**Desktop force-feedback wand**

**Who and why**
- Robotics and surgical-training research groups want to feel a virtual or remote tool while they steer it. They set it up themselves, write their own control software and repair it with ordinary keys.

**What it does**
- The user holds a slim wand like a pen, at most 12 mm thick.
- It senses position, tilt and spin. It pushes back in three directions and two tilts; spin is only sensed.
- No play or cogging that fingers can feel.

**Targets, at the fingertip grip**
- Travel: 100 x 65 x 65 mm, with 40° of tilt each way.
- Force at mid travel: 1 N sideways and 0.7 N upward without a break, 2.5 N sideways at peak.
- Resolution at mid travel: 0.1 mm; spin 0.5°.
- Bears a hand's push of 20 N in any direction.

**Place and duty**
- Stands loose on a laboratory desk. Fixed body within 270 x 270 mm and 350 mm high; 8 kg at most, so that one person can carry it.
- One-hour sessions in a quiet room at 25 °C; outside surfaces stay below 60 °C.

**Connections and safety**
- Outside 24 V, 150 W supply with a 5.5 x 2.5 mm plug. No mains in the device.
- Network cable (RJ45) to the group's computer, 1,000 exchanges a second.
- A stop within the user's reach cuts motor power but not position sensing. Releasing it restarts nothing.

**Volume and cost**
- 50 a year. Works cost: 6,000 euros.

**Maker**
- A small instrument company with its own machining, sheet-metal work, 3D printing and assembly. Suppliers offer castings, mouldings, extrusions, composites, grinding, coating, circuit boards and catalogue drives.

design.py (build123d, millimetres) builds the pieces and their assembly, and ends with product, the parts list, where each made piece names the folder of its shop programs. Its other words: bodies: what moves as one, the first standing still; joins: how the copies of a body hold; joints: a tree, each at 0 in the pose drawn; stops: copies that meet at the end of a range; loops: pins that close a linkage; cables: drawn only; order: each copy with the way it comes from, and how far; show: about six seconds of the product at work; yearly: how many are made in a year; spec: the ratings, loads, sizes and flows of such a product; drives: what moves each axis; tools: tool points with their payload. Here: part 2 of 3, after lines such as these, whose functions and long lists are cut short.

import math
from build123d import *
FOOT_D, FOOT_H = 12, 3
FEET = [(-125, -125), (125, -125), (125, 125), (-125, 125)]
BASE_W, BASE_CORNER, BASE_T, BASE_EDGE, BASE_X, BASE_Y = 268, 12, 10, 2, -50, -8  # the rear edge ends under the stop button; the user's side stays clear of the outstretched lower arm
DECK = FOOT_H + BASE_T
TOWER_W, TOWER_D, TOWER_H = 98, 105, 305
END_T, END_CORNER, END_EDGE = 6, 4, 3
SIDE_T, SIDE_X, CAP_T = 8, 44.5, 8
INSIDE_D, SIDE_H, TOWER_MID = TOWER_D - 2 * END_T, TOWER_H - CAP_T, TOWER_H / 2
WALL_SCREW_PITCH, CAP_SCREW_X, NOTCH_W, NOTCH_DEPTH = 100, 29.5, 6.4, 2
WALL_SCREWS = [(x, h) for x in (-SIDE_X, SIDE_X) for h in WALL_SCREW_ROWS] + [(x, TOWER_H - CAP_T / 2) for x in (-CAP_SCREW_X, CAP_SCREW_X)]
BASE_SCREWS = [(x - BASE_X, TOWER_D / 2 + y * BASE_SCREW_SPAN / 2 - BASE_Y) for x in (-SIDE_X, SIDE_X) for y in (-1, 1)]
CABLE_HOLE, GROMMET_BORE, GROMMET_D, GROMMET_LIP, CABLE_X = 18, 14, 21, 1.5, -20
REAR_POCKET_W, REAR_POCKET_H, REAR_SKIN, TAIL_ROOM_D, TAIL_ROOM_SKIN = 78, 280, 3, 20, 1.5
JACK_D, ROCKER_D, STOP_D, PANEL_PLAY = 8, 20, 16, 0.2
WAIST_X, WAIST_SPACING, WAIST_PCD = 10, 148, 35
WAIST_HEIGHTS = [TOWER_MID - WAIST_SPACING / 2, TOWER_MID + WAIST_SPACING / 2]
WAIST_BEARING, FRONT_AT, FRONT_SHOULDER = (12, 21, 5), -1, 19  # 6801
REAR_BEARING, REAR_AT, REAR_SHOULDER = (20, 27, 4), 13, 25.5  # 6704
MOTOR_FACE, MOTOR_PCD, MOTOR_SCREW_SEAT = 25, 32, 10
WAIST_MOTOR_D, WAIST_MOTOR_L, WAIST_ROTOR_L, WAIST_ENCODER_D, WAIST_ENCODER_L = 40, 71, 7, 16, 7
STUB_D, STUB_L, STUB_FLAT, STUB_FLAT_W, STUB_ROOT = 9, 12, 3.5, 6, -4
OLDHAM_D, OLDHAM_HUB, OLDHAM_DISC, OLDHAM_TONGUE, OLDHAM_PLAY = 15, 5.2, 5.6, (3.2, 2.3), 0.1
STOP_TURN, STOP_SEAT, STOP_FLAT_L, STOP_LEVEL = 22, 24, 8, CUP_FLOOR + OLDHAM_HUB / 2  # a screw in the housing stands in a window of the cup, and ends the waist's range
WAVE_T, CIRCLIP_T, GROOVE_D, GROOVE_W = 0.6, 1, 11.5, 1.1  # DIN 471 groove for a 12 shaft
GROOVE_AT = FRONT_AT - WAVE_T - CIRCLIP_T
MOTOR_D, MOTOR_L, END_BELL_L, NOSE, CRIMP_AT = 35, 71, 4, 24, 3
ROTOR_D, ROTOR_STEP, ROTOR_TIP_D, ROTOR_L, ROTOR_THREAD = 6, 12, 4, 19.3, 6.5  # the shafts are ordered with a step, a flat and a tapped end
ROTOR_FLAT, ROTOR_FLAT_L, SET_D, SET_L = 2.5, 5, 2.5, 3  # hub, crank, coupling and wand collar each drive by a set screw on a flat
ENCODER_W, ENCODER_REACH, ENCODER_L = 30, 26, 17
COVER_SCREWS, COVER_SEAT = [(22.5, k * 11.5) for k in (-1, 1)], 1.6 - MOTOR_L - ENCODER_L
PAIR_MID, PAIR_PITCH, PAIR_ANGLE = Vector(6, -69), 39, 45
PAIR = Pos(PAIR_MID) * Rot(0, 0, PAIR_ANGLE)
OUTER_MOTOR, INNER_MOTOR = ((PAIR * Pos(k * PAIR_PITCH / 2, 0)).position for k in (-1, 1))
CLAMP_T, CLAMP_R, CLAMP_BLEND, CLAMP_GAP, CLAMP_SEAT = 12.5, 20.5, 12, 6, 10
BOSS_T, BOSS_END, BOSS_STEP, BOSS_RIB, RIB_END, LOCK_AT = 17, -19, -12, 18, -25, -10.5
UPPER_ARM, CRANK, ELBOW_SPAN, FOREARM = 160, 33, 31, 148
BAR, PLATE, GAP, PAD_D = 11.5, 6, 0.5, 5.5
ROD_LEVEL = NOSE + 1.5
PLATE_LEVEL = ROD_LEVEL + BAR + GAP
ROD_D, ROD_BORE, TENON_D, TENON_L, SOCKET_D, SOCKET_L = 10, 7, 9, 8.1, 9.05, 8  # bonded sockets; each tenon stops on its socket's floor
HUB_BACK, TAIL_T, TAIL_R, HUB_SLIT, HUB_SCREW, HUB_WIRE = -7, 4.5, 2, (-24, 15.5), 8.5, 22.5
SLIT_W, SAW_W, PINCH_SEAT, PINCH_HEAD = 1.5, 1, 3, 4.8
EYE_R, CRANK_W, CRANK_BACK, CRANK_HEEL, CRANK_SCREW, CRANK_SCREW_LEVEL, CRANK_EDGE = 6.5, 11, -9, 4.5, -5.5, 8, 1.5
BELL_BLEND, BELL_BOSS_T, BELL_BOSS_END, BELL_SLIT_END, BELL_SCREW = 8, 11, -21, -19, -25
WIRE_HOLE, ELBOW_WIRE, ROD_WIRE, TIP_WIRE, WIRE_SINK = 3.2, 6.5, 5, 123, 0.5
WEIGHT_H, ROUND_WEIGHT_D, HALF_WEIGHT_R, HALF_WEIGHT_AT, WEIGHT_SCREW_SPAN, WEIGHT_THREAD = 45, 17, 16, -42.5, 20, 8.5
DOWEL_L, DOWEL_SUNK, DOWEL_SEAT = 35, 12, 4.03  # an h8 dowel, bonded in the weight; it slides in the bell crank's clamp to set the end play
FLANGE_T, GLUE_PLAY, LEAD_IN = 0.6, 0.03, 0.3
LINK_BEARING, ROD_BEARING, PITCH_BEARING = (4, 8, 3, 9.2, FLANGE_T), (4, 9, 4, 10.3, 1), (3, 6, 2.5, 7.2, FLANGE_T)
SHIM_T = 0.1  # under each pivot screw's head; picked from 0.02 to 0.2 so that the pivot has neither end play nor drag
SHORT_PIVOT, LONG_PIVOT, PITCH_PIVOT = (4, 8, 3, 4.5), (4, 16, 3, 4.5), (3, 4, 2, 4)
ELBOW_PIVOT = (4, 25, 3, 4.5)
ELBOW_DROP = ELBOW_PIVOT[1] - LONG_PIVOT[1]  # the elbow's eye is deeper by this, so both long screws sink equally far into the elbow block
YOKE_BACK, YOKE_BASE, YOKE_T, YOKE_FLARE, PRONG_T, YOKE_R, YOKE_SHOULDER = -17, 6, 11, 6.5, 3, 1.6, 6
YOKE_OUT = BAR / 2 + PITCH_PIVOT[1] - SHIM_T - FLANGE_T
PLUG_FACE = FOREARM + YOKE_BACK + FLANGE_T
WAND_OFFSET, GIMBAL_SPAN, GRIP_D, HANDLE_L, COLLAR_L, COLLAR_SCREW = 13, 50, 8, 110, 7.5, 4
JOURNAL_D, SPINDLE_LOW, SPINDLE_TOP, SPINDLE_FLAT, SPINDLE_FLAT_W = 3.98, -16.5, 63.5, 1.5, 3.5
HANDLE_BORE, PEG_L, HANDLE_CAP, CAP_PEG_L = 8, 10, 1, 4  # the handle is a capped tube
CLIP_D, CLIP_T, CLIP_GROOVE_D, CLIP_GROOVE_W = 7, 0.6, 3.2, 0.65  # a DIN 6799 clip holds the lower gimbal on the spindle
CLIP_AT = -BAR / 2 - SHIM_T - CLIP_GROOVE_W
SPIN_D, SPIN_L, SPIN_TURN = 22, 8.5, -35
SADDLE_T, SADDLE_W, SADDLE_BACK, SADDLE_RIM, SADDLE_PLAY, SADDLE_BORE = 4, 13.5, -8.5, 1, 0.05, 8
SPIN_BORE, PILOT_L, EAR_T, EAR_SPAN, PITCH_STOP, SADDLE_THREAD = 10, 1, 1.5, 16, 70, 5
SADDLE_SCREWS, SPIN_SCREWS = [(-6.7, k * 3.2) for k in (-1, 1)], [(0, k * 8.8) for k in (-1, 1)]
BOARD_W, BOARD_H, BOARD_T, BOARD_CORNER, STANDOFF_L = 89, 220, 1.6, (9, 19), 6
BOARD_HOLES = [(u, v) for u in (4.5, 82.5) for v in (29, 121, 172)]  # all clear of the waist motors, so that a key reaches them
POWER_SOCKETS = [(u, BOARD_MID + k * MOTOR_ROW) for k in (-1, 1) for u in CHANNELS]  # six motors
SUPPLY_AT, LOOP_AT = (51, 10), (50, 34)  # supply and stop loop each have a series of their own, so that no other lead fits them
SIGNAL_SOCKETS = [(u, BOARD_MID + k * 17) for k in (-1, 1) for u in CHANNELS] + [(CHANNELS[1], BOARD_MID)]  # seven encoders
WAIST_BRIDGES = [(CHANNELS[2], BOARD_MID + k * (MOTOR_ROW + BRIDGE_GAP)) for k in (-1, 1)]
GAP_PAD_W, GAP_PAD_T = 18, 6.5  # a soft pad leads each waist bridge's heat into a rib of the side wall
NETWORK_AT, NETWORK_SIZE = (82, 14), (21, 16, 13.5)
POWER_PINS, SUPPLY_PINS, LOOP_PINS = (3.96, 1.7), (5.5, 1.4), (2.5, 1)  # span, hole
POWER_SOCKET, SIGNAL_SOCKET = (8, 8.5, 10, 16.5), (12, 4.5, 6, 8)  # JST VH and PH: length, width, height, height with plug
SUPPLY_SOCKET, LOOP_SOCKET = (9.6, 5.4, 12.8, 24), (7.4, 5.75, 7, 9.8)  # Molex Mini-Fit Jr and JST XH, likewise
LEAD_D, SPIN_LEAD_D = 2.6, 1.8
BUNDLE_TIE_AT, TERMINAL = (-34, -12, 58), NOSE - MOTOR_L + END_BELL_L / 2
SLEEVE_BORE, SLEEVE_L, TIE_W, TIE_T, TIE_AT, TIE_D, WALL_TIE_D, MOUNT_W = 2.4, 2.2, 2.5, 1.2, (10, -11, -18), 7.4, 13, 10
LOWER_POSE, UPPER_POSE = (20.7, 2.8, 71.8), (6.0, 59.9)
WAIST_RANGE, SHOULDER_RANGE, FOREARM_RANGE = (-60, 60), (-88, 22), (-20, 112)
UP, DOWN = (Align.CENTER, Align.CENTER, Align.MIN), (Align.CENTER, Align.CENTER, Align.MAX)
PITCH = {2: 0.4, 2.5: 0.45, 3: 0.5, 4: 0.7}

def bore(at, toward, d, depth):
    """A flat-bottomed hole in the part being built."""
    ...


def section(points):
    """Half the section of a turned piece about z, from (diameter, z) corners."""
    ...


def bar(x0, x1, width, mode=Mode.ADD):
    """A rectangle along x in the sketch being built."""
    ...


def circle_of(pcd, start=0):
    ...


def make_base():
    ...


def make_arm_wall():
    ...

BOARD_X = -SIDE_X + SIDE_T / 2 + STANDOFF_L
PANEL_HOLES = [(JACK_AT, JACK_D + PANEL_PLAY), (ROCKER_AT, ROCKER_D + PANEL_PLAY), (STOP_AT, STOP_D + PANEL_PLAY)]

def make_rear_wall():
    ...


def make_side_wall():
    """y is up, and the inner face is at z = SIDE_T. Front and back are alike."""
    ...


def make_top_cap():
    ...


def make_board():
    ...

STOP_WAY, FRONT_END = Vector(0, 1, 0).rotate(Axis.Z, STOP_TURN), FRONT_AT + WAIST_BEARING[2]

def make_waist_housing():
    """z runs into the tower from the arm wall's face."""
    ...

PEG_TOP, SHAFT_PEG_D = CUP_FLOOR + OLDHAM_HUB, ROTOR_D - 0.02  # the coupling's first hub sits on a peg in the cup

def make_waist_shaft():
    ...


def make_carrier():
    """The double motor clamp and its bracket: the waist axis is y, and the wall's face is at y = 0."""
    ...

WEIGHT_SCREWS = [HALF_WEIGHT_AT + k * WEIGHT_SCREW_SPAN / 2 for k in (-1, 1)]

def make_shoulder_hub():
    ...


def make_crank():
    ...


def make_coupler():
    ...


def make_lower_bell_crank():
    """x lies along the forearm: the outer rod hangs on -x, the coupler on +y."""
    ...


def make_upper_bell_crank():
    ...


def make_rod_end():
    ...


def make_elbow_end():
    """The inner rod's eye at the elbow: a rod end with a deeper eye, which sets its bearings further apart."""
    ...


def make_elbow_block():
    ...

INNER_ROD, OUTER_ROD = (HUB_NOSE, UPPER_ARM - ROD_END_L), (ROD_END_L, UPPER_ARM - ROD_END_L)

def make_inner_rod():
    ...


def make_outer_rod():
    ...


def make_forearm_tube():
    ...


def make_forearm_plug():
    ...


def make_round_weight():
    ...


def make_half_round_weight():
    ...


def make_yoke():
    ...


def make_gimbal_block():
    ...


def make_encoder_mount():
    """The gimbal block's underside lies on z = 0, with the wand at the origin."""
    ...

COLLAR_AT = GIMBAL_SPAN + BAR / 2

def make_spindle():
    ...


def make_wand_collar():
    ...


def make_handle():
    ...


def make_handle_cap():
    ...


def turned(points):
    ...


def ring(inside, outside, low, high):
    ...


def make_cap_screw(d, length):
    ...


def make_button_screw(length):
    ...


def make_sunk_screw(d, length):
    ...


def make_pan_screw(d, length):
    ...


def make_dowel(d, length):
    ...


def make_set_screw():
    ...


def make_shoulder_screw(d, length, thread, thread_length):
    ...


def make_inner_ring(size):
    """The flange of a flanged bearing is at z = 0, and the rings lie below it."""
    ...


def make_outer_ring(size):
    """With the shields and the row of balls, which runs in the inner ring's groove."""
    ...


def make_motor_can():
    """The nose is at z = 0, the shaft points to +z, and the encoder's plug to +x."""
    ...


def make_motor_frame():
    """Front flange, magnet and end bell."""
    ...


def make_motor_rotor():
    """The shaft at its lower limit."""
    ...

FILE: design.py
def make_motor_encoder():
    with BuildPart() as case:
        with BuildSketch(Plane.XY.offset(-MOTOR_L)) as plan:
            Circle(ENCODER_W / 2)
            bar(0, ENCODER_REACH, ENCODER_W)
            fillet(plan.vertices().group_by(Axis.X)[-1], 2)
        extrude(amount=-ENCODER_L)
        fillet(case.edges().group_by(Axis.Z)[0], 0.8)
        for x, y in COVER_SCREWS:
            bore((x, y, COVER_SEAT), (0, 0, -1), 4.5, ENCODER_L)
            bore((x, y, COVER_SEAT), (0, 0, 1), 2, 7)
        bore((-ENCODER_W / 2, 0, -MOTOR_L - ENCODER_L / 2), (1, 0, 0), 2, 2)
        with Locations((ENCODER_REACH, 0, -MOTOR_L - ENCODER_L / 2)):
            Box(4, 14, 5, mode=Mode.SUBTRACT)
    return case.part


def make_waist_motor():
    half = section([(ROTOR_D + 0.2, 1.5), (ROTOR_D + 0.2, -WAIST_MOTOR_L), (WAIST_MOTOR_D, -WAIST_MOTOR_L), (WAIST_MOTOR_D, -0.5), (WAIST_MOTOR_D - 1, 0), (15, 0), (15, 1.5)])
    with BuildPart() as motor:
        revolve(half, Axis.Z)
        with Locations((0, 0, -WAIST_MOTOR_L)):
            Cylinder(WAIST_ENCODER_D / 2, WAIST_ENCODER_L, align=DOWN)
        for x, y in circle_of(MOTOR_PCD, 45):
            bore((x, y, 0), (0, 0, -1), 3, 6.5)
    return motor.part


def make_waist_rotor():
    """The shaft is ordered short, with a flat."""
    d = ROTOR_D - 0.02
    half = section([(0, -60), (d, -60), (d, WAIST_ROTOR_L - LEAD_IN), (d - 2 * LEAD_IN, WAIST_ROTOR_L), (0, WAIST_ROTOR_L)])
    with BuildPart() as rotor:
        revolve(half, Axis.Z)
        with Locations((0, ROTOR_FLAT, WAIST_ROTOR_L)):
            Box(ROTOR_D, ROTOR_D, ROTOR_FLAT_L, align=(Align.CENTER, Align.MIN, Align.MAX), mode=Mode.SUBTRACT)
    return rotor.part


def make_coupling_hub():
    """Its tongue lies along x, and its set screw on +y."""
    with BuildPart() as hub:
        Cylinder(OLDHAM_D / 2, OLDHAM_HUB, align=UP)
        with BuildSketch(Plane.XY.offset(OLDHAM_HUB)):
            Circle(OLDHAM_D / 2)
            Rectangle(OLDHAM_D, OLDHAM_TONGUE[0], mode=Mode.INTERSECT)
        extrude(amount=OLDHAM_TONGUE[1])
        bore((0, 0, 0), (0, 0, 1), ROTOR_D, OLDHAM_HUB + OLDHAM_TONGUE[1])
        bore((0, 0, OLDHAM_HUB / 2), (0, 1, 0), SET_D, OLDHAM_D)
    return hub.part


def make_coupling_disc():
    with BuildPart() as disc:
        Cylinder(OLDHAM_D / 2, OLDHAM_DISC, align=UP)
        with Locations(Location(), Pos(0, 0, OLDHAM_DISC) * Rot(0, 0, 90)):
            Box(OLDHAM_D, OLDHAM_TONGUE[0], 2 * OLDHAM_TONGUE[1], mode=Mode.SUBTRACT)
    return disc.part


def make_spindle_clip():
    """Its mouth opens to -x."""
    with BuildPart() as clip:
        with BuildSketch():
            Circle(CLIP_D / 2)
            Circle(CLIP_GROOVE_D / 2, mode=Mode.SUBTRACT)
            bar(-CLIP_D, 0, 2.7, mode=Mode.SUBTRACT)
        extrude(amount=CLIP_T)
    return clip.part


def make_circlip():
    with BuildPart() as clip:
        with BuildSketch():
            Circle(7.5)
            Circle(GROOVE_D / 2, mode=Mode.SUBTRACT)
            with Locations((7, 0)):
                Rectangle(5, 1.5, mode=Mode.SUBTRACT)
        extrude(amount=CIRCLIP_T)
    return clip.part


SPIN_THREADS = [tuple(Vector(at).rotate(Axis.Z, -SPIN_TURN))[:2] for at in SPIN_SCREWS]


def make_spin_encoder():
    """Its base is at z = 0, and its plug points to +x."""
    with BuildPart() as case:
        with BuildSketch() as plan:
            Circle(SPIN_D / 2)
            bar(0, 13.5, 13)
            fillet(plan.vertices().group_by(Axis.X)[-1], 2.5)
        extrude(amount=-SPIN_L)
        fillet(case.edges().group_by(Axis.Z)[0], 1)
        with Locations((0, 0, -SPIN_L)):
            Cone(6.5, 7.5, 2.5, align=DOWN)
        with BuildSketch(Plane.XY.offset(-SPIN_L)), Locations((7, 0)):
            SlotOverall(4, 2.5)
        extrude(amount=-2.5)
        bore((0, 0, 0), (0, 0, -1), SPIN_BORE, SPIN_L)
        for x, y in SPIN_THREADS:
            bore((x, y, 0), (0, 0, -1), 2, 4.5)
        bore((0, 0, -SPIN_L - 2.5), (0, 0, 1), 5, 0.4)
    return case.part


def make_panel_part(d, length, bezel, knob):
    """A round panel part: its bezel stands on z = 0; knob lists further (diameter, z) corners."""
    return turned([(0, -length), (d - 2, -length), (d - 2, -9), (d, -9), (d, 0), (bezel, 0), (bezel, 2), *knob])


def make_ring_nut(d, across, high):
    with BuildPart() as nut:
        with BuildSketch():
            RegularPolygon(across / 2, 6, major_radius=False)
            Circle(d / 2, mode=Mode.SUBTRACT)
        extrude(amount=high)
    return nut.part


def make_standoff():
    with BuildPart() as post:
        with BuildSketch():
            RegularPolygon(2.75, 6, major_radius=False)
        extrude(amount=STANDOFF_L)
        Cylinder(1.5, 4, align=DOWN)
        bore((0, 0, STANDOFF_L), (0, 0, -1), 3, 5)
    return post.part


def make_tie_mount():
    """Its pad sticks on z = 0; the tie's loop lies about x."""
    high = -TIE_AT[2] - BOSS_T / 2
    with BuildPart() as mount:
        Box(MOUNT_W, MOUNT_W, 1.2, align=UP)
        Box(TIE_W + 2, 4, high - TIE_D / 2 - 0.3, align=UP)
        with BuildSketch(Plane.YZ), Locations((0, high)):
            Circle(TIE_D / 2 + TIE_T)
            Circle(TIE_D / 2, mode=Mode.SUBTRACT)
        extrude(amount=TIE_W / 2, both=True)
    return mount.part


def make_tie(d):
    """A cable tie round the z axis, with its head on +x."""
    with BuildPart() as tie:
        with BuildSketch():
            Circle(d / 2 + TIE_T)
            bar(0, d / 2 + 3, 3)
            Circle(d / 2, mode=Mode.SUBTRACT)
        extrude(amount=TIE_W / 2, both=True)
    return tie.part


def plug_section(size, grip=0):
    """A plug's outline, with its key."""
    with BuildSketch() as outline:
        Rectangle(size[0] - 1.6 + grip, size[1] - 1.6 + grip)
        with Locations((0, size[1] / 2 - 0.8)):
            Rectangle(2, 1.6)
    return outline.sketch


def make_socket(size):
    hollow = plug_section(size)
    with BuildPart() as socket:
        Box(*size[:3], align=UP)
        extrude(Pos(0, 0, 2) * hollow, size[2], mode=Mode.SUBTRACT)
    return socket.part


def make_plug(size):
    outline = plug_section(size, 0.04)
    with BuildPart() as plug:
        extrude(Pos(0, 0, 2) * outline, size[3] - 2)
    return plug.part


def make_network_jack():
    """Its mouth, for an 8P8C plug, opens to +x."""
    with BuildPart() as jack:
        Box(*NETWORK_SIZE, align=UP)
        with Locations((NETWORK_SIZE[0] / 2, 0, 8)):
            Box(28, 11.9, 7, mode=Mode.SUBTRACT)
        with Locations((NETWORK_SIZE[0] / 2, 0, 3.5)):
            Box(28, 6.2, 3, mode=Mode.SUBTRACT)
    return jack.part


# ---------------------------------------------------------------- where things stand
def way(place, direction):
    return Vector(direction).transform(Plane(place).reverse_transform, is_direction=True)


def spot(place, *point):
    return (place * Pos(*point)).position


OVER = Rot(180, 0, 0)
ALONG_X = Rot(0, 90, 0)


def facing(x, y, z, direction):
    """A place whose z axis points along direction."""
    return Plane((x, y, z), z_dir=direction).location


class Arm:
    """The places of one arm's links. The upper arm (side -1) is the lower one's mirror image, with each piece turned over."""

    def __init__(self, side, tilt, shoulder, elbow):
        self.side, self.name = side, "lower" if side > 0 else "upper"
        self.n, self.pose = 1 if side > 0 else 2, (tilt, shoulder, elbow)
        self.over = Location() if side > 0 else OVER
        self.axis = Pos(WAIST_X, 0, DECK + WAIST_HEIGHTS[self.n - 1])
        self.carrier = self.axis * Rot(0, tilt, 0)
        self.nose = way(self.carrier, (0, 0, side))
        self.housing = self.axis * Rot(-90, 0, 0) * Rot(0, 0, 90 * (1 - side))
        self.shaft = self.carrier * Rot(-90, 0, 0) * Rot(0, 0, 90 * (1 - side))
        self.stop = self.housing * facing(*(STOP_WAY * STOP_SEAT + (0, 0, STOP_LEVEL)), STOP_WAY)
        self.disc = self.shaft * Rot(0, 0, STOP_TURN) * Pos(0, 0, PEG_TOP + OLDHAM_PLAY)
        self.rotor = self.shaft * Rot(0, 0, STOP_TURN + 90) * Pos(0, 0, MOTOR_FACE) * Rot(0, 180, 0)
        self.hubs = [self.disc * Pos(0, 0, -OLDHAM_PLAY - OLDHAM_HUB), self.rotor * Pos(0, 0, WAIST_ROTOR_L - OLDHAM_HUB)]
        along = lambda angle, length: Vector(length, 0).rotate(Axis.Z, angle)
        at_elbow, back, out = OUTER_MOTOR + along(shoulder, UPPER_ARM), along(elbow, -ELBOW_SPAN), along(elbow + 90, CRANK)
        self.motors = [self.link(motor, PAIR_ANGLE + 90, NOSE) for motor in (OUTER_MOTOR, INNER_MOTOR)]
        self.hub = self.link(OUTER_MOTOR, shoulder, ROD_LEVEL)
        self.crank = self.link(INNER_MOTOR, elbow + 90, ROD_LEVEL)
        self.coupler = self.link(OUTER_MOTOR + out, PAIR_ANGLE, PLATE_LEVEL - GAP - PLATE)
        self.bell = self.link(OUTER_MOTOR, elbow, PLATE_LEVEL)
        self.outer = self.link(OUTER_MOTOR + back, shoulder, ROD_LEVEL)
        self.elbow = self.link(at_elbow, elbow, PLATE_LEVEL)
        self.weight = self.hub * Pos(HALF_WEIGHT_AT, -side * BAR / 2) * Rot(0, 0, 90 * (1 - side))
        self.rod_ends = [self.hub * Pos(UPPER_ARM, 0) * Rot(0, 0, 180), self.outer, self.outer * Pos(UPPER_ARM, 0) * Rot(0, 0, 180)]
        self.forearm = self.elbow * Pos(0, 0, BAR / 2)
        self.plug = self.forearm * Pos(PLUG_FACE, 0) * self.over * ALONG_X
        self.bundle_tie = self.axis * Plane((*BUNDLE_TIE_AT[:2], side * BUNDLE_TIE_AT[2]), x_dir=(0.1, -1, side * 0.25), z_dir=(0.6, 0.2, side)).location
        self.centre, self.ahead = spot(self.forearm, FOREARM, 0, 0), way(self.forearm, (1, 0, 0))

    def link(self, at, angle, level):
        return self.carrier * Pos(at.X, at.Y, self.side * level) * Rot(0, 0, angle) * self.over

    def offset(self, wand):
        return (self.ahead - wand * self.ahead.dot(wand)).normalized()

    def grip(self, wand):
        return self.centre + self.offset(wand) * WAND_OFFSET

    def hold(self, wand):
        """Turns yoke and gimbal block to a wand that points that way."""
        self.block = Plane(self.centre, self.offset(wand), wand).location
        self.yoke = Plane(self.centre, self.ahead, self.ahead.cross(way(self.block, (0, 1, 0)))).location

    def seats(self):
        """Each pivot with two bearings: the lower face of the eye, and its height. Five have link bearings, and the last three rod bearings."""
        return {"bell": (self.bell, PLATE), "crank pin": (self.crank * Pos(CRANK, 0, BAR + GAP), PLATE), "bell pin": (self.bell * Pos(0, self.side * CRANK), PLATE),
                "roll": (self.yoke * Pos(YOKE_BACK + FLANGE_T, 0) * ALONG_X, YOKE_BASE), "spin": (self.block * Pos(WAND_OFFSET, 0, -BAR / 2), BAR),
                "elbow": (self.rod_ends[0] * Pos(0, 0, -ELBOW_DROP), BAR + ELBOW_DROP), "rod root": (self.rod_ends[1], BAR), "rod tip": (self.rod_ends[2], BAR)}

    def bearings(self):
        return [place for eye, high in self.seats().values() for place in (eye * OVER, eye * Pos(0, 0, high))]

    def pivots(self):
        """The bearing face that each pivot screw stands on: three short ones, then two long."""
        return [eye * Pos(0, 0, high) for eye, high in map(self.seats().get, ("crank pin", "bell pin", "roll"))] + [self.seats()[pivot][0] * OVER for pivot in ("elbow", "rod tip")]

    def pitch_bearings(self):
        return [self.yoke * facing(0, k * (YOKE_OUT + FLANGE_T), 0, (0, k, 0)) for k in (-1, 1)]

    def pinch_screws(self):
        seat = lambda x, z, k=1: facing(x, -k * PINCH_SEAT, z, (0, -k, 0))
        return [self.hub * seat(HUB_SCREW, BAR / 2), self.crank * seat(CRANK_SCREW, CRANK_SCREW_LEVEL), self.bell * seat(BELL_SCREW, BELL_BOSS_T / 2, -self.side)]


def wand_between(lower, upper):
    span = upper.centre - lower.centre
    for _ in range(20):
        span = upper.grip(span.normalized()) - lower.grip(span.normalized())
    return span


def posed():
    """Both arms, with the upper waist at the tilt that keeps the gimbals GIMBAL_SPAN apart."""
    lower, low, high = Arm(1, *LOWER_POSE), 15, 30
    for _ in range(30):
        upper = Arm(-1, (low + high) / 2, *UPPER_POSE)
        span = wand_between(lower, upper)
        low, high = ((low + high) / 2, high) if span.length > GIMBAL_SPAN else (low, (low + high) / 2)
    for arm in (lower, upper):
        arm.hold(span.normalized())
    return lower, upper


ARMS = LOWER, UPPER = posed()
WAND = LOWER.block * Pos(WAND_OFFSET, 0) * Rot(0, 0, -175)
SADDLE = LOWER.block * Pos(WAND_OFFSET, 0, -BAR / 2)
SPIN_ENCODER = SADDLE * Pos(0, 0, -SADDLE_T) * Rot(0, 0, SPIN_TURN)
BASE = Pos(BASE_X, BASE_Y, FOOT_H)
ARM_WALL = Pos(0, END_T, DECK) * Rot(90, 0, 0)
REAR_WALL = Pos(0, TOWER_D - END_T, DECK) * Rot(0, 0, 180) * Rot(90, 0, 0)
SIDE_WALLS = [Plane((k * (SIDE_X + SIDE_T / 2), TOWER_D / 2, DECK), (0, -k, 0), (-k, 0, 0)).location for k in (1, -1)]
BOARD = Plane((BOARD_X, *BOARD_CORNER), (0, 1, 0), (1, 0, 0)).location
JACK, ROCKER, STOP = (REAR_WALL * Pos(-x, h, END_T) for (x, h), _ in PANEL_HOLES)
LOWER_ROD = LOWER.hub * Pos(0, 0, BAR / 2)
SLEEVES = [(LOWER.forearm * facing(TIP_WIRE, -ROD_D / 2 + LEAD_IN, 0, (0, -1, 0)), "Forearm plug-1"), (LOWER.forearm * facing(ELBOW_WIRE, -BAR / 2, 0, (0, -1, 0)), "Elbow block-1"),
           (LOWER_ROD * facing(INNER_ROD[1] - ROD_WIRE, ROD_D / 2, 0, (0, 1, 0)), "Inner rod-1"), (LOWER_ROD * Pos(HUB_WIRE, 0, BAR / 2), "Shoulder hub-1")]
BEHIND_PANEL = Pos(0, 0, -REAR_SKIN) * OVER

if __name__ == "__main__":
    button_10, button_12, button_6 = make_button_screw(10), make_button_screw(12), make_button_screw(6)
    base_screw, weight_screw, set_screw = make_sunk_screw(4, 20), make_sunk_screw(3, 12), make_set_screw()
    cap_20, lock_screw, pinch_screw, stop_screw, spin_screw = make_cap_screw(3, 20), make_cap_screw(4, 6), make_cap_screw(2.5, 8), make_cap_screw(4, 16), make_cap_screw(2, 5)
    saddle_screw, bell_screw, cover_screw = make_sunk_screw(2, 8), make_pan_screw(2.5, 5), make_pan_screw(2, 6)
    short_pivot, long_pivot, elbow_pivot, pitch_pivot = (make_shoulder_screw(*size) for size in (SHORT_PIVOT, LONG_PIVOT, ELBOW_PIVOT, PITCH_PIVOT))
    link_inner, link_outer, rod_inner, rod_outer, pitch_inner, pitch_outer = (make(size) for size in (LINK_BEARING, ROD_BEARING, PITCH_BEARING) for make in (make_inner_ring, make_outer_ring))
    waist_inner, waist_outer = ring(WAIST_BEARING[0], 14.9, 0, WAIST_BEARING[2]), ring(15.4, WAIST_BEARING[1], 0, WAIST_BEARING[2])
    rear_inner, rear_outer = ring(REAR_BEARING[0], 22.2, 0, REAR_BEARING[2]), ring(22.7, REAR_BEARING[1], 0, REAR_BEARING[2])
    pivot_shim, pitch_shim, bell_spacer = ring(4.05, PAD_D, 0, SHIM_T), ring(3.05, 4.2, 0, SHIM_T), ring(4.05, PAD_D, 0, GAP)
    coupling_hub, coupling_disc, gap_pad = make_coupling_hub(), make_coupling_disc(), Box(GAP_PAD_W, GAP_PAD_W, GAP_PAD_T, align=UP)
    sleeve, tie_mount = ring(SLEEVE_BORE, WIRE_HOLE + 0.1, -SLEEVE_L, 0), make_tie_mount()
    bundle_tie = make_tie(TIE_D)
    wave_spring, circlip = ring(12.2, 15, 0, WAVE_T), make_circlip()
    foot = turned([(0, -FOOT_H), (FOOT_D - 1.9, -FOOT_H), (FOOT_D, 0), (0, 0)])
    dowel = make_dowel(LINK_BEARING[0], DOWEL_L)
    grommet = turned([(GROMMET_BORE, -GROMMET_LIP), (GROMMET_D, -GROMMET_LIP), (GROMMET_D, 0), (CABLE_HOLE, 0), (CABLE_HOLE, END_T), (GROMMET_D, END_T),
                      (GROMMET_D - 1, END_T + GROMMET_LIP), (GROMMET_BORE, END_T + GROMMET_LIP)])
    spin_disc = turned([(JOURNAL_D + GLUE_PLAY, -7), (9, -7), (9, -5), (PAD_D, -5), (PAD_D, 0), (JOURNAL_D + GLUE_PLAY, 0)])
    can, motor_frame, encoder, rotor = make_motor_can(), make_motor_frame(), make_motor_encoder(), make_motor_rotor()
    waist_motor, waist_rotor, standoff = make_waist_motor(), make_waist_rotor(), make_standoff()
    power_socket, power_plug, signal_socket, signal_plug = (make(size) for size in (POWER_SOCKET, SIGNAL_SOCKET) for make in (make_socket, make_plug))
    jack = turned([(0, -13), (6.5, -13), (6.5, -8), (JACK_D, -8), (JACK_D, 0), (10, 0), (10, 2), (5.6, 2), (5.6, -7), (2.5, -7), (2.5, 0), (0, 0)])
    rocker = make_panel_part(ROCKER_D, 20, 23, [(17, 2), (17, 4.5), (0, 3.5)])
    stop_button = make_panel_part(STOP_D, 22, 19, [(12, 2), (12, 10), (30, 12), (30, 17), (22, 20), (0, 21)])
    side_wall, housing, shaft, carrier = make_side_wall(), make_waist_housing(), make_waist_shaft(), make_carrier()
    hub, crank, coupler, rod_end, elbow_end, elbow_block = make_shoulder_hub(), make_crank(), make_coupler(), make_rod_end(), make_elbow_end(), make_elbow_block()
    inner_rod, outer_rod, forearm_tube, plug = make_inner_rod(), make_outer_rod(), make_forearm_tube(), make_forearm_plug()
    round_weight, half_weight, yoke, block = make_round_weight(), make_half_round_weight(), make_yoke(), make_gimbal_block()
    in_rod, on_board = Pos(0, 0, BAR / 2) * ALONG_X, lambda points: [BOARD * Pos(u, v, BOARD_T) for u, v in points]

    assembly = Compound(children=[
        BASE * make_base(),  # Base-1
        *[BASE * Pos(x, y) * foot for x, y in FEET],  # Foot
        *[BASE * Pos(x, y) * OVER * base_screw for x, y in BASE_SCREWS],  # Base screw
        ARM_WALL * make_arm_wall(),  # Arm wall-1
        REAR_WALL * make_rear_wall(),  # Rear wall-1
        *[place * side_wall for place in SIDE_WALLS],  # Side wall
        Pos(0, TOWER_D / 2, DECK + SIDE_H) * make_top_cap(),  # Top cap-1
        *[wall * Pos(x, h, END_T - NOTCH_DEPTH) * button_10 for wall in (ARM_WALL, REAR_WALL) for x, h in WALL_SCREWS],  # Wall screw
        ARM_WALL * Pos(CABLE_X, TOWER_MID) * grommet,  # Grommet-1
        BOARD * make_board(),  # Board-1
        *[BOARD * Pos(u, v, -STANDOFF_L) * standoff for u, v in BOARD_HOLES],  # Standoff
        *[BOARD * Pos(u, v, -STANDOFF_L) * gap_pad for u, v in WAIST_BRIDGES],  # Gap pad
        *[place * button_6 for place in on_board(BOARD_HOLES)],  # Board screw
        *[place * power_socket for place in on_board(POWER_SOCKETS)],  # Power socket
        *[place * power_plug for place in on_board(POWER_SOCKETS)],  # Power plug
        *[place * signal_socket for place in on_board(SIGNAL_SOCKETS)],  # Signal socket
        *[place * signal_plug for place in on_board(SIGNAL_SOCKETS)],  # Signal plug
        BOARD * Pos(*SUPPLY_AT, BOARD_T) * make_socket(SUPPLY_SOCKET),  # Supply socket-1
        BOARD * Pos(*SUPPLY_AT, BOARD_T) * make_plug(SUPPLY_SOCKET),  # Supply plug-1
        BOARD * Pos(*LOOP_AT, BOARD_T) * make_socket(LOOP_SOCKET),  # Stop loop socket-1
        BOARD * Pos(*LOOP_AT, BOARD_T) * make_plug(LOOP_SOCKET),  # Stop loop plug-1
        BOARD * Pos(*NETWORK_AT, BOARD_T) * make_network_jack(),  # Network jack-1
        JACK * jack,  # Supply jack-1
        JACK * BEHIND_PANEL * make_ring_nut(JACK_D, 13, 4),  # Jack nut-1
        ROCKER * rocker,  # Rocker switch-1
        ROCKER * BEHIND_PANEL * make_ring_nut(ROCKER_D, 23, 3),  # Switch nut-1
        STOP * stop_button,  # Stop button-1
        STOP * BEHIND_PANEL * make_ring_nut(STOP_D, 19, 3),  # Stop nut-1
        *[arm.housing * housing for arm in ARMS],  # Waist housing
        *[arm.housing * Pos(x, y) * OVER * button_12 for arm in ARMS for x, y in circle_of(WAIST_PCD)],  # Housing screw
        *[arm.housing * Pos(0, 0, MOTOR_FACE) * OVER * waist_motor for arm in ARMS],  # Waist motor
        *[arm.rotor * waist_rotor for arm in ARMS],  # Waist rotor
        *[arm.housing * Pos(x, y, MOTOR_SCREW_SEAT) * OVER * cap_20 for arm in ARMS for x, y in circle_of(MOTOR_PCD, 45)],  # Motor screw
        *[arm.shaft * Pos(0, 0, FRONT_AT) * waist_inner for arm in ARMS],  # Waist bearing inner
        *[arm.housing * Pos(0, 0, FRONT_AT) * waist_outer for arm in ARMS],  # Waist bearing outer
        *[arm.shaft * Pos(0, 0, REAR_AT) * rear_inner for arm in ARMS],  # Rear bearing inner
        *[arm.housing * Pos(0, 0, REAR_AT) * rear_outer for arm in ARMS],  # Rear bearing outer
        *[arm.shaft * shaft for arm in ARMS],  # Waist shaft
        *[arm.shaft * Pos(0, 0, FRONT_AT - WAVE_T) * wave_spring for arm in ARMS],  # Wave spring
        *[arm.shaft * Pos(0, 0, GROOVE_AT) * circlip for arm in ARMS],  # Circlip
        *[place * coupling_hub for arm in ARMS for place in arm.hubs],  # Coupling hub
        *[arm.disc * coupling_disc for arm in ARMS],  # Coupling disc
        *[place * facing(0, ROTOR_FLAT + SET_L, OLDHAM_HUB / 2, (0, 1, 0)) * set_screw for arm in ARMS for place in arm.hubs],  # Set screw
        *[arm.stop * stop_screw for arm in ARMS],  # Stop screw
        *[arm.carrier * carrier for arm in ARMS],  # Carrier
        *[arm.shaft * facing(0, STUB_FLAT + 6, LOCK_AT, (0, 1, 0)) * lock_screw for arm in ARMS],  # Lock screw
        *[arm.carrier * PAIR * facing(0, -CLAMP_SEAT, 0, (0, -1, 0)) * cap_20 for arm in ARMS],  # Clamp screw
        *[place * can for arm in ARMS for place in arm.motors],  # Motor can
        *[place * motor_frame for arm in ARMS for place in arm.motors],  # Motor frame
        *[place * encoder for arm in ARMS for place in arm.motors],  # Motor encoder
        *[place * Pos(x, y, COVER_SEAT) * OVER * cover_screw for arm in ARMS for place in arm.motors for x, y in COVER_SCREWS],  # Cover screw
        *[link * Pos(0, 0, NOSE - ROD_LEVEL) * rotor for arm in ARMS for link in (arm.hub, arm.crank)],  # Motor rotor
        *[arm.hub * hub for arm in ARMS],  # Shoulder hub
        *[arm.weight * half_weight for arm in ARMS],  # Half-round weight
        *[arm.hub * Pos(x, 0, TAIL_T) * weight_screw for arm in ARMS for x in WEIGHT_SCREWS],  # Weight screw
        *[arm.hub * in_rod * inner_rod for arm in ARMS],  # Inner rod
        *[arm.crank * crank for arm in ARMS],  # Crank
        *[arm.coupler * coupler for arm in ARMS],  # Coupler
        LOWER.bell * make_lower_bell_crank(),  # Lower bell crank-1
        UPPER.bell * make_upper_bell_crank(),  # Upper bell crank-1
        *[arm.hub * Pos(0, 0, BAR) * bell_spacer for arm in ARMS],  # Bell spacer
        *[arm.hub * Pos(0, 0, BAR + GAP + PLATE) * bell_screw for arm in ARMS],  # Bell screw
        *[place * pinch_screw for arm in ARMS for place in arm.pinch_screws()],  # Pinch screw
        *[link * facing(0, -ROTOR_FLAT - SET_L, BAR / 2, (0, -1, 0)) * set_screw for arm in ARMS for link in (arm.hub, arm.crank)],  # Hub screw
        *[arm.outer * round_weight for arm in ARMS],  # Round weight
        *[arm.outer * Pos(0, 0, -DOWEL_SUNK) * dowel for arm in ARMS],  # Dowel
        *[arm.outer * in_rod * outer_rod for arm in ARMS],  # Outer rod
        *[arm.rod_ends[0] * elbow_end for arm in ARMS],  # Elbow end
        *[place * rod_end for arm in ARMS for place in arm.rod_ends[1:]],  # Rod end
        *[arm.elbow * elbow_block for arm in ARMS],  # Elbow block
        *[arm.forearm * ALONG_X * forearm_tube for arm in ARMS],  # Forearm tube
        *[arm.plug * plug for arm in ARMS],  # Forearm plug
        *[arm.yoke * yoke for arm in ARMS],  # Yoke
        *[arm.block * arm.over * block for arm in ARMS],  # Gimbal block
        *[place * link_inner for arm in ARMS for place in arm.bearings()[:10]],  # Link bearing inner
        *[place * link_outer for arm in ARMS for place in arm.bearings()[:10]],  # Link bearing outer
        *[place * rod_inner for arm in ARMS for place in arm.bearings()[10:]],  # Rod bearing inner
        *[place * rod_outer for arm in ARMS for place in arm.bearings()[10:]],  # Rod bearing outer
        *[place * pitch_inner for arm in ARMS for place in arm.pitch_bearings()],  # Pitch bearing inner
        *[place * pitch_outer for arm in ARMS for place in arm.pitch_bearings()],  # Pitch bearing outer
        *[place * pivot_shim for arm in ARMS for place in arm.pivots()],  # Pivot shim
        *[place * pitch_shim for arm in ARMS for place in arm.pitch_bearings()],  # Pitch shim
        *[place * Pos(0, 0, SHIM_T) * short_pivot for arm in ARMS for place in arm.pivots()[:3]],  # Short pivot screw
        *[arm.pivots()[3] * Pos(0, 0, SHIM_T) * elbow_pivot for arm in ARMS],  # Elbow pivot screw
        *[arm.pivots()[4] * Pos(0, 0, SHIM_T) * long_pivot for arm in ARMS],  # Long pivot screw
        *[place * Pos(0, 0, SHIM_T) * pitch_pivot for arm in ARMS for place in arm.pitch_bearings()],  # Pitch screw
        WAND * make_spindle(),  # Spindle-1
        WAND * Pos(0, 0, COLLAR_AT) * make_wand_collar(),  # Wand collar-1
        WAND * Pos(0, 0, COLLAR_AT + COLLAR_L) * make_handle(),  # Handle-1
        WAND * Pos(0, 0, COLLAR_AT + COLLAR_L + HANDLE_L - HANDLE_CAP) * make_handle_cap(),  # Handle cap-1
        WAND * facing(SPINDLE_FLAT + SET_L, 0, COLLAR_AT + COLLAR_SCREW, (1, 0, 0)) * set_screw,  # Set screw-5
        WAND * Pos(0, 0, -BAR / 2 - SHIM_T) * pivot_shim,  # Pivot shim-11
        WAND * Pos(0, 0, CLIP_AT + CLIP_GROOVE_W - CLIP_T) * make_spindle_clip(),  # Spindle clip-1
        *[place * sleeve for place, _ in SLEEVES],  # Lead sleeve
        *[arm.carrier * Pos(*TIE_AT[:2], -arm.side * BOSS_T / 2) * arm.over * OVER * tie_mount for arm in ARMS],  # Tie mount
        ARM_WALL * Pos(CABLE_X, TOWER_MID, -GROMMET_LIP) * ring(WALL_TIE_D, WALL_TIE_D + 2 * TIE_T, -TIE_W, 0),  # Cable tie-1
        *[arm.bundle_tie * bundle_tie for arm in ARMS],  # Bundle tie
        SADDLE * make_encoder_mount(),  # Encoder mount-1

        *[SADDLE * Pos(x, y, -SADDLE_T) * OVER * saddle_screw for x, y in SADDLE_SCREWS],  # Mount screw
        *[SADDLE * Pos(x, y, EAR_T - SADDLE_T) * spin_screw for x, y in SPIN_SCREWS],  # Encoder screw
        SPIN_ENCODER * make_spin_encoder(),  # Spin encoder-1
        SPIN_ENCODER * spin_disc,  # Spin disc-1
    ])


# ---------------------------------------------------------------- the product
def copies(piece, *numbers):
    return [f"{piece}-{n}" for n in numbers]


def each(arm, piece, count):
    """An arm's copies of a piece of which each arm has count."""
    return copies(piece, *range((arm.n - 1) * count + 1, arm.n * count + 1))


def eye_ends(arm):
    """The inner rod's end at the elbow, then the outer rod's two."""
    return [f"Elbow end-{arm.n}", *each(arm, "Rod end", 2)]


def rings(arm, which, *pivots):
    """The inner or outer rings of the bearings at these pivots."""
    names, order = each(arm, f"Link bearing {which}", 10) + each(arm, f"Rod bearing {which}", 6), list(arm.seats())
    return [names[2 * order.index(pivot) + k] for pivot in pivots for k in (0, 1)]


def arm_bodies(arm):
    one = lambda *pieces: [f"{piece}-{arm.n}" for piece in pieces]
    rotors, pinch, ends, short = each(arm, "Motor rotor", 2), each(arm, "Pinch screw", 3), eye_ends(arm), each(arm, "Short pivot screw", 3)
    keys, shims, sleeves = each(arm, "Hub screw", 2), each(arm, "Pivot shim", 5), copies("Lead sleeve", 1, 2, 3, 4) * (arm is LOWER)
    return {f"{arm.name} {body}": members for body, members in {
        "carrier": one("Carrier", "Waist shaft", "Waist rotor", "Waist bearing inner", "Rear bearing inner", "Wave spring", "Circlip", "Coupling disc", "Lock screw", "Clamp screw", "Tie mount")
        + [name for piece in ("Coupling hub", "Set screw", "Motor can", "Motor frame", "Motor encoder") for name in each(arm, piece, 2)] + each(arm, "Cover screw", 4),
        "inner rod": one("Shoulder hub", "Inner rod", "Half-round weight", "Bell spacer", "Bell screw") + [rotors[0], pinch[0], keys[0], ends[0]] + each(arm, "Weight screw", 2)
        + rings(arm, "inner", "bell") + rings(arm, "outer", "elbow") + sleeves[2:],
        "crank": one("Crank") + [rotors[1], pinch[1], keys[1]] + rings(arm, "outer", "crank pin"),
        "coupler": one("Coupler") + short[:2] + shims[:2] + rings(arm, "inner", "crank pin", "bell pin"),
        "bell crank": [f"{arm.name.title()} bell crank-1", pinch[2]] + one("Round weight", "Dowel") + rings(arm, "outer", "bell", "bell pin") + rings(arm, "inner", "rod root"),
        "outer rod": one("Outer rod") + ends[1:] + rings(arm, "outer", "rod root", "rod tip"),
        "forearm": one("Elbow block", "Forearm tube", "Forearm plug", "Elbow pivot screw", "Long pivot screw") + short[2:] + shims[2:] + rings(arm, "inner", "elbow", "rod tip", "roll") + sleeves[:2],
        "yoke": one("Yoke") + rings(arm, "outer", "roll") + each(arm, "Pitch bearing outer", 2),
        "gimbal": one("Gimbal block") + each(arm, "Pitch screw", 2) + each(arm, "Pitch shim", 2) + each(arm, "Pitch bearing inner", 2) + rings(arm, "outer", "spin")
        + ["Encoder mount-1", "Spin encoder-1", *copies("Mount screw", 1, 2), *copies("Encoder screw", 1, 2)] * (arm is LOWER),
    }.items()}


def arm_joins(arm):
    n, bell, ends = arm.n, f"{arm.name.title()} bell crank-1", eye_ends(arm)
    rotors = each(arm, "Motor rotor", 2)
    eyes = {"bell": bell, "crank pin": f"Crank-{n}", "bell pin": bell, "elbow": ends[0], "rod root": ends[1], "rod tip": ends[2], "roll": f"Yoke-{n}", "spin": f"Gimbal block-{n}"}
    return [
        *[[name, eye, "glue"] for pivot, eye in eyes.items() for name in rings(arm, "outer", pivot)],
        *[[name, f"Yoke-{n}", "glue"] for name in each(arm, "Pitch bearing outer", 2)],
        [f"Waist bearing outer-{n}", f"Waist housing-{n}", "press"], [f"Waist bearing inner-{n}", f"Waist shaft-{n}", "glue"], [f"Circlip-{n}", f"Waist shaft-{n}", "snap"],
        [f"Rear bearing inner-{n}", f"Waist shaft-{n}", "press"], [f"Rear bearing outer-{n}", f"Waist housing-{n}", "glue"],
        *[[name, f"Carrier-{n}", "clamp"] for name in each(arm, "Motor can", 2)],
        [f"Shoulder hub-{n}", rotors[0], "clamp"], [f"Crank-{n}", rotors[1], "clamp"], [bell, f"Dowel-{n}", "clamp"], [f"Dowel-{n}", f"Round weight-{n}", "glue"],
        [f"Inner rod-{n}", f"Shoulder hub-{n}", "glue"], [f"Inner rod-{n}", ends[0], "glue"], [f"Outer rod-{n}", ends[1], "glue"], [f"Outer rod-{n}", ends[2], "glue"],
        [f"Forearm tube-{n}", f"Elbow block-{n}", "glue"], [f"Forearm plug-{n}", f"Forearm tube-{n}", "glue"], [f"Tie mount-{n}", f"Carrier-{n}", "glue"],
    ]


def hinge(name, on, moves, at, axis, span=None):
    return {"name": name, "type": "hinge", "on": on, "moves": moves, "at": at, "axis": axis, **({"range": span} if span else {})}


def arm_joints(arm):
    a, up, seats = arm.name, way(arm.carrier, (0, 0, 1)), arm.seats()
    waist, shoulder, crank = ([round(end - angle, 1) for end in span] for span, angle in zip((WAIST_RANGE, SHOULDER_RANGE, FOREARM_RANGE), arm.pose))
    return [
        # The ends of these three are reached only together with the other axes: forearm and inner rod stay 31 to 157 degrees apart, and the wand ties the two arms
        hinge(f"{a} waist", "frame", f"{a} carrier", arm.axis.position, (0, 1, 0), waist),
        hinge(f"{a} shoulder", f"{a} carrier", f"{a} inner rod", arm.hub.position, up, shoulder),
        hinge(f"{a} crank", f"{a} carrier", f"{a} crank", arm.crank.position, up, crank),
        # The free pivots follow their loops and none turns all round: the gimbals pitch 70 degrees to the mount's ears, and roll 115 each way to the plugs' lugs
        hinge(f"{a} crank pin", f"{a} crank", f"{a} coupler", seats["crank pin"][0].position, up),
        hinge(f"{a} bell", f"{a} inner rod", f"{a} bell crank", arm.bell.position, up),
        hinge(f"{a} rod root", f"{a} bell crank", f"{a} outer rod", arm.outer.position, up),
        hinge(f"{a} elbow", f"{a} inner rod", f"{a} forearm", arm.elbow.position, up),
        hinge(f"{a} roll", f"{a} forearm", f"{a} yoke", seats["roll"][0].position, arm.ahead),
        hinge(f"{a} pitch", f"{a} yoke", f"{a} gimbal", arm.centre, way(arm.block, (0, 1, 0))),
    ]


def arm_loops(arm):
    return [{"between": [f"{arm.name} {first}", f"{arm.name} {second}"], "at": arm.seats()[pivot][0].position, "axis": arm.nose}
            for first, second, pivot in (("coupler", "bell crank", "bell pin"), ("outer rod", "forearm", "rod tip"))]


def arm_drives(arm):
    """Direct drives: 60.3 mN m/A at the waist and 52.5 at shoulder and crank, with 5 A at most. The wand's length leaves five of the six angles free."""
    cans, rotors = each(arm, "Motor frame", 2), each(arm, "Motor rotor", 2)
    return [{"joint": f"{arm.name} waist", "by": [f"Waist motor-{arm.n}", f"Waist rotor-{arm.n}"], "rated": 0.187, "peak": 0.3, "speed": 180, "brake": False},
            *[{"joint": f"{arm.name} {joint}", "by": [cans[k], rotors[k]], "rated": 0.105, "peak": 0.26, "speed": 340, "brake": False} for k, joint in enumerate(("shoulder", "crank"))]]


def put(names, direction=None, travel=20):
    return {"put": [names] if isinstance(names, str) else names, **({"from": direction, "travel": travel} if direction is not None else {})}


def group(name, steps, direction, travel=20):
    return [{"group": name, "steps": steps}, put("@" + name, direction, travel)]


def out_of(place):
    return way(place, (0, 0, 1))


def fit_bearings(arm, *pivots):
    places, order = arm.bearings(), list(arm.seats())
    return [put([rings(arm, "outer", pivot)[k], rings(arm, "inner", pivot)[k]], out_of(places[2 * order.index(pivot) + k]), 20 if pivot == "roll" else 5) for pivot in pivots for k in (0, 1)]


def shimmed(screw, shim, place, travel):
    """The shim goes on its screw first."""
    return group(f"{screw} set", [put(screw), put(shim, -out_of(place), 35)], out_of(place), travel)


def waist_steps(arm):
    """The front bearing is pressed into the housing by its outer ring, the rear one onto the shaft by its inner ring; the shaft then slides home."""
    n, a, inward, outward = arm.n, arm.name, (0, 1, 0), (0, -1, 0)
    front, rear = ([f"{bearing} bearing {which}-{n}" for which in ("outer", "inner")] for bearing in ("Waist", "Rear"))
    hubs = [[put(hub, out_of(place)), put(screw, way(place, (0, 1, 0)), 10)] for hub, screw, place in zip(each(arm, "Coupling hub", 2), each(arm, "Set screw", 2), arm.hubs)]
    return [*group(f"{a} waist unit", [
        put(f"Waist housing-{n}"), put(front, outward),
        *group(f"{a} shaft set", [put(f"Waist shaft-{n}"), put(rear, outward, 35), *hubs[0], put(f"Coupling disc-{n}", inward)], inward, 45),
        put(f"Wave spring-{n}", outward), put(f"Circlip-{n}", outward), put(f"Stop screw-{n}", out_of(arm.stop)),
        *group(f"{a} motor set", [put([f"Waist motor-{n}", f"Waist rotor-{n}"]), *hubs[1]], inward), put(each(arm, "Motor screw", 4), outward, 30)], inward, 30),
        put(each(arm, "Housing screw", 4), outward)]


def arm_steps(arm):
    """Each rod cures in a jig that holds its two eyes on parallel pins, with a draw line laid in for the spin lead.
    The motors are clamped with their noses on one gauge plate; hub and crank then stop on the shafts' steps."""
    n, a, nose, ends = arm.n, arm.name, arm.nose, eye_ends(arm)
    pinch = [put(name, out_of(place), 15) for name, place in zip(each(arm, "Pinch screw", 3), arm.pinch_screws())]
    keys = [put(name, way(link, (0, -1, 0)), 10) for name, link in zip(each(arm, "Hub screw", 2), (arm.hub, arm.crank))]
    screws, out = each(arm, "Short pivot screw", 3) + [f"Elbow pivot screw-{n}", f"Long pivot screw-{n}"], way(arm.hub, (1, 0, 0))
    pivots = [shimmed(*three) for three in zip(screws, each(arm, "Pivot shim", 5), arm.pivots(), (20, 20, 35, 35, 25))]
    motors = zip(*(each(arm, piece, 2) for piece in ("Motor can", "Motor frame", "Motor encoder", "Motor rotor")))
    return [*group(f"{a} arm", [
        put(f"Carrier-{n}"), put(f"Tie mount-{n}", -nose), *[put(motor, -nose, 60) for motor in motors], put(each(arm, "Cover screw", 4), -nose),
        put(f"Clamp screw-{n}", way(arm.carrier * PAIR, (0, -1, 0)), 30),
        *group(f"{a} crank set", [put(f"Crank-{n}"), *fit_bearings(arm, "crank pin"), put(f"Coupler-{n}", -nose), *pivots[0]], nose, 30), pinch[1], keys[1],
        *group(f"{a} inner link", [put(f"Shoulder hub-{n}"), put(f"Inner rod-{n}", out), put(ends[0], out), *fit_bearings(arm, "elbow"),
                                   put(f"Half-round weight-{n}", -nose), put(each(arm, "Weight screw", 2), nose)], nose, 70), pinch[0], keys[0],
        put(f"Bell spacer-{n}", nose), *group(f"{a} bell set", [put(f"{a.title()} bell crank-1"), *fit_bearings(arm, "bell", "bell pin")], nose), put(f"Bell screw-{n}", nose), *pivots[1],
        {"group": f"{a} outer link", "steps": [put(f"Outer rod-{n}"), put(ends[1], -out), put(ends[2], out), *fit_bearings(arm, "rod root", "rod tip"),
                                               *group(f"{a} weight set", [put(f"Round weight-{n}"), put(f"Dowel-{n}", nose)], -nose, 30)]},
        {"put": [f"@{a} outer link"], "path": [nose * -13, (0, -40, 0)]}, pinch[2],
        *group(f"{a} forearm set", [put(f"Elbow block-{n}"), put(f"Forearm tube-{n}", arm.ahead), put(f"Forearm plug-{n}", arm.ahead),
                                    *group(f"{a} yoke set", [put(f"Yoke-{n}"), *fit_bearings(arm, "roll"), *[put(pair, out_of(place), 5) for *pair, place in zip(
                                        each(arm, "Pitch bearing outer", 2), each(arm, "Pitch bearing inner", 2), arm.pitch_bearings())]], arm.ahead),
                                    *pivots[2]], nose),
        *pivots[3], *pivots[4]], (0, -1, 0), 30), put(f"Lock screw-{n}", -nose)]


WAND_UP = out_of(WAND)
SOCKETS, PLUGS = ([f"{kind} {half}-{n + 1}" for kind, count in (("Power", 6), ("Signal", 7), ("Supply", 1), ("Stop loop", 1)) for n in range(count)] for half in ("socket", "plug"))
ORDER = [
    put("Base-1"), put(copies("Foot", 1, 2, 3, 4), (0, 0, -1)), put("Side wall-1", (0, 0, 1)),
    *group("back wall", [put("Side wall-2"), put(copies("Standoff", *range(1, 7)) + copies("Gap pad", 1, 2), (1, 0, 0)),
                         *group("board", [put("Board-1"), put(SOCKETS + ["Network jack-1"], (1, 0, 0))], (1, 0, 0)),
                         put(copies("Board screw", *range(1, 7)), (1, 0, 0))], (0, 0, 1)),
    put(copies("Base screw", 1, 2, 3, 4), (0, 0, -1), 25),
    *group("front", [put("Arm wall-1"), put("Grommet-1", (0, -1, 0)), *waist_steps(LOWER), *waist_steps(UPPER), *arm_steps(LOWER), *arm_steps(UPPER)], (0, -1, 0), 130),
    put(copies("Wall screw", *range(1, 7)), (0, -1, 0)),
    # The leads go through sleeves, ties and grommet with bare ends, the spin lead on its draw line; their contacts are then crimped on and pushed into the plugs
    *[put(f"Lead sleeve-{n}", out_of(place), 5) for n, (place, _) in enumerate(SLEEVES, 1)], {"put": ["Cable tie-1", *copies("Bundle tie", 1, 2)], "in_place": "tied"},
    {"put": PLUGS, "path": [(20, 0, 0), (0, 80, 0)]},
    put("Top cap-1", (0, 0, 1)), put(copies("Wall screw", 7, 8), (0, -1, 0)),
    *group("rear", [put("Rear wall-1"), put(["Supply jack-1", "Rocker switch-1", "Stop button-1"], (0, 1, 0), 30), put(["Jack nut-1", "Switch nut-1", "Stop nut-1"], (0, -1, 0), 30)], (0, 1, 0), 30),
    put(copies("Wall screw", *range(9, 17)), (0, 1, 0)),
    {"group": "wand set", "steps": [
        put("Spindle-1"), *group("lower gimbal set", [put("Gimbal block-1"), *fit_bearings(LOWER, "spin")], -WAND_UP, 25),
        put("Pivot shim-11", -WAND_UP), put("Spindle clip-1", way(WAND, (1, 0, 0)), 10), put("Encoder mount-1", -WAND_UP), put(copies("Mount screw", 1, 2), -WAND_UP),
        put(["Spin encoder-1", "Spin disc-1"], -WAND_UP), put(copies("Encoder screw", 1, 2), WAND_UP),
        *group("upper gimbal set", [put("Gimbal block-2"), *fit_bearings(UPPER, "spin")], WAND_UP, 30), put("Wand collar-1", WAND_UP), put("Set screw-5", way(WAND, (1, 0, 0))),
        put("Handle-1", WAND_UP), put("Handle cap-1", WAND_UP)]},
    {"put": ["@wand set"], "path": [WAND_UP * -16, way(LOWER.block, (1, 0, 0)) * 40]},
    *[step for arm in ARMS for three in zip(each(arm, "Pitch screw", 2), each(arm, "Pitch shim", 2), arm.pitch_bearings()) for step in shimmed(*three, 12)],
]


def lead(d, finish, *through):
    return {"d": d, "finish": finish, "through": [[body, spot(place, *point), way(place, direction).normalized()] for body, place, point, direction in through]}


def plug_top(size, at, dx=0):
    return "frame", BOARD, (at[0] + dx, at[1], BOARD_T + size[3]), (0, 0, -1)


def through_wall(x, z, size, at):
    """The way of a lead through the grommet, x and z off its middle, and down into a plug."""
    wall = Pos(CABLE_X + x, 0, DECK + TOWER_MID + z)
    return [("frame", wall, (0, -1, 0), (0, 1, 0)), ("frame", wall, (0, END_T + GROMMET_LIP + TIE_W + 1, 0), (0, 1, 0)),
            ("frame", BOARD, (at[0] - 13, at[1], BOARD_T + size[3] + 14), (1, 0, 0)), plug_top(size, at)]


def arm_cables(arm):
    """Two motor and two encoder leads go round the waist as one bundle, in a loop that stays slack at both stops; the waist's own leads stay inside."""
    s, body, row = arm.side, f"{arm.name} carrier", 3 * (arm.n - 1)
    on = lambda place, point, direction: (body, place, (*point[:2], s * point[2]), (*direction[:2], s * direction[2]))
    pair, tail = arm.carrier * PAIR, NOSE - MOTOR_L - ENCODER_L / 2

    def bundle(out, deep, size, at):
        y, z = TIE_AT[1] + deep, TIE_AT[2] + out
        return [on(arm.carrier, (10, y - 8, -41 - out), (1, 0.5, 0.3)), on(arm.carrier, (25 + out, y, -29), (0, 0, 1)), on(arm.carrier, (12, y, z), (-1, 0, 0)),
                on(arm.carrier, (-6, y, z), (-1, 0, 0)), ("frame", arm.axis, (out - 59, y, s * 15), (0, 0, s)),
                ("frame", arm.bundle_tie, (-deep, s * out, 0), (0, 0, 1)), *through_wall(out, -s * (3 + deep), size, at)]

    leads = []
    for k, e in enumerate((-1, 1)):
        leads += [lead(LEAD_D, "black rubber", on(pair, (e * 18.5, -14.5, TERMINAL), (-e * 0.5, -1, 0)), on(pair, (e * 8, -19.5, TERMINAL - 4), (-e, 0.6, -0.5)),
                       on(pair, (e * 1.5, -7, TERMINAL - 7), (0, 1, 0)), on(pair, (e * 1.5, 22, TERMINAL + 3 + e * 2), (0.5, 1, 0.3)), *bundle(-1.5, e * 1.5, POWER_SOCKET, POWER_SOCKETS[row + k])),
                  lead(LEAD_D, "black rubber", on(pair, (e * PAIR_PITCH / 2, ENCODER_REACH - 2, tail), (0, 1, 0)), on(pair, (e * PAIR_PITCH / 2 + 10, ENCODER_REACH + 9, tail + 4), (1, -0.3, 0.8)),
                       *bundle(1.5, -e * 1.5, SIGNAL_SOCKET, SIGNAL_SOCKETS[row + k]))]
    end = MOTOR_FACE + WAIST_MOTOR_L
    return leads + [lead(LEAD_D, "black rubber", ("frame", arm.axis, (0, end - 3, s * WAIST_MOTOR_D / 2), (0, 0, s)), plug_top(POWER_SOCKET, POWER_SOCKETS[row + 2])),
                    lead(LEAD_D, "black rubber", ("frame", arm.axis, (0, end + 3, s * WAIST_ENCODER_D / 2), (0, 0, s)), ("frame", arm.axis, (6, end + 2, s * 25), (0.1, -0.3, s)),
                         ("frame", arm.axis, (4, end - 17, s * 48), (-0.6, -0.6, s * 0.6)), plug_top(SIGNAL_SOCKET, SIGNAL_SOCKETS[row + 2]))]


def spin_cable():
    """From the spin encoder through the lower forearm and inner rod, with a loop at each joint."""
    block, fore, rod, carrier = LOWER.block, LOWER.forearm, LOWER_ROD, LOWER.carrier
    entry = INNER_ROD[1] - ROD_WIRE
    return lead(SPIN_LEAD_D, "grey plastic",
                ("lower gimbal", SPIN_ENCODER, (12.3, 0, 0), (0, 0, 1)), ("lower gimbal", block, (15, -12, 9), (-1, -0.5, 0)), ("lower gimbal", block, (4, -16, -5), (-0.3, 0, -1)),
                ("lower forearm", fore, (FOREARM - 11, -16, -8), (-1, 0.3, 0)), ("lower forearm", fore, (TIP_WIRE, -4, 0), (0, 1, 0)),
                ("lower forearm", fore, (TIP_WIRE - 5.5, 1.4, 0), (-1, 0, 0)), ("lower forearm", fore, (ELBOW_WIRE + 6, 2, 0), (-1, 0, 0)),
                ("lower forearm", fore, (ELBOW_WIRE, -4.6, 0), (0, -1, 0)), ("lower forearm", fore, (ELBOW_WIRE - 2, -13, -13), (0, 0.2, -1)),
                ("lower inner rod", rod, (UPPER_ARM - 3, 13, -13), (-1, 0.3, 0.3)), ("lower inner rod", rod, (entry, 4, 0), (0, -1, 0)),
                ("lower inner rod", rod, (entry - 6, -2, 0), (-1, 0, 0)), ("lower inner rod", rod, (HUB_WIRE + 6, 0, -2), (-1, 0, 0)),
                ("lower inner rod", rod, (HUB_WIRE, 0, 4.6), (0, 0, 1)), ("lower inner rod", rod, (HUB_WIRE + 1, 9, 26), (0.4, 1, 0.4)),
                ("lower carrier", carrier, (36, -22, 22), (0.1, 0.4, -1)), ("lower carrier", carrier, (32, -19, -10), (-0.6, 0, -1)),
                ("lower carrier", carrier, (-6, -18, -18), (-1, 0, 0)), ("frame", LOWER.axis, (-62, -17, 17), (0, 0, 1)),
                ("frame", LOWER.bundle_tie, (0, -6.2, 0), (0, 0, 1)), *through_wall(-4.6, 0, SIGNAL_SOCKET, SIGNAL_SOCKETS[6]))


def panel_cables():
    inward = lambda place, x, depth: ("frame", place, (x, 0, -depth), (0, 0, -1))
    supply = [plug_top(SUPPLY_SOCKET, SUPPLY_AT, k * SUPPLY_PINS[0] / 2) for k in (-1, 1)]
    return [lead(2, "red plastic", inward(JACK, -2, 13), ("frame", ROCKER, (12, -2, -32), (-1, 0, 0)), ("frame", ROCKER, (-3, 0, -20), (0, 0, 1))),
            lead(2, "red plastic", inward(ROCKER, 3, 20), supply[0]), lead(2, "black plastic", inward(JACK, 2, 13), supply[1]),
            *[lead(1.6, "yellow plastic", inward(STOP, 3 * k, 22), ("frame", BOARD, (63.5 + k, 95, 21), (0, -1, 0)), ("frame", BOARD, (60 + k, 58, 24), (-0.2, -1, 0.2)),
                   plug_top(LOOP_SOCKET, LOOP_AT, k * LOOP_PINS[0] / 2)) for k in (-1, 1)]]


SHOWN = ("lower waist", "lower shoulder", "lower crank", "upper shoulder", "upper crank", "spin")
STROKES = [(-22, -11, -2, -14, 10, 0), (-22, -46, -24, -49, -12, 90), (-17, -39, 7, -41, 16, 180), (-20, -28, -2, -26, -1, 180),
           (-17, -21, -3, -32, 1, 90), (-15, -27, -6, -20, 6, 270), (0, 0, 0, 0, 0, 0)]


def made(folder, finish="aluminium", material="aluminium 6061-T6"):
    return {"folder": folder, "material": material, "finish": finish}


def bought(name, finish, grams=None, **more):
    return {"bought": name, "finish": finish, **({"grams": grams} if grams else {}), **more}


def thread(male, d, start, end, pitch=None):
    return {"male": male, "d": d, "pitch": pitch or PITCH[d], "from": start, "to": end}


def shoulder_screw(d, length, size, size_length):
    return bought(f"hardened precision shoulder screw {d} x {length}, M{size}, with locking patch", STEEL, material="stainless steel 420",
                  threads=[thread(True, size, (0, 0, -length), (0, 0, -length - size_length))])


BLACK, STEEL = "black anodised", "stainless steel"
SHOULDER_MOTOR = "coreless DC motor 35 x 71, 90 W, 52.5 mNm/A, 6 mm shaft, with 5000-line optical encoder and index"
WAIST_MOTOR = "coreless DC motor 40 x 71, 150 W, 60.3 mNm/A, with 4096-line optical encoder and index"
SPIN_SENSOR = "optical kit encoder 22 mm, 360 lines, 5 V"
ROD_BALLS, REAR_BALLS = "flanged ball bearing F684ZZ 4 x 9 x 4", "thin ball bearing 6704ZZ 20 x 27 x 4"

product = {
    "name": "Twin-linkage haptic wand",
    "yearly": 50,
    "pieces": {
        "Base": made("base", BLACK), "Arm wall": made("arm_wall", BLACK), "Rear wall": made("rear_wall", BLACK), "Side wall": made("side_wall", BLACK), "Top cap": made("top_cap", BLACK),
        "Board": made("board", "green", "FR4"), "Waist housing": made("waist_housing"), "Waist shaft": made("waist_shaft", STEEL, "stainless steel 303"),
        "Carrier": made("carrier"), "Shoulder hub": made("shoulder_hub"), "Crank": made("crank"), "Coupler": made("coupler"),
        "Lower bell crank": made("lower_bell_crank"), "Upper bell crank": made("upper_bell_crank"),
        "Inner rod": made("inner_rod"), "Outer rod": made("outer_rod"), "Rod end": made("rod_end"), "Elbow end": made("elbow_end"), "Elbow block": made("elbow_block"),
        "Forearm tube": made("forearm_tube"), "Forearm plug": made("forearm_plug"), "Yoke": made("yoke"), "Gimbal block": made("gimbal_block"),
        "Spindle": made("spindle", STEEL, "stainless steel 420"), "Wand collar": made("wand_collar"), "Handle": made("handle"), "Handle cap": made("handle_cap"),
        "Encoder mount": made("encoder_mount", BLACK),
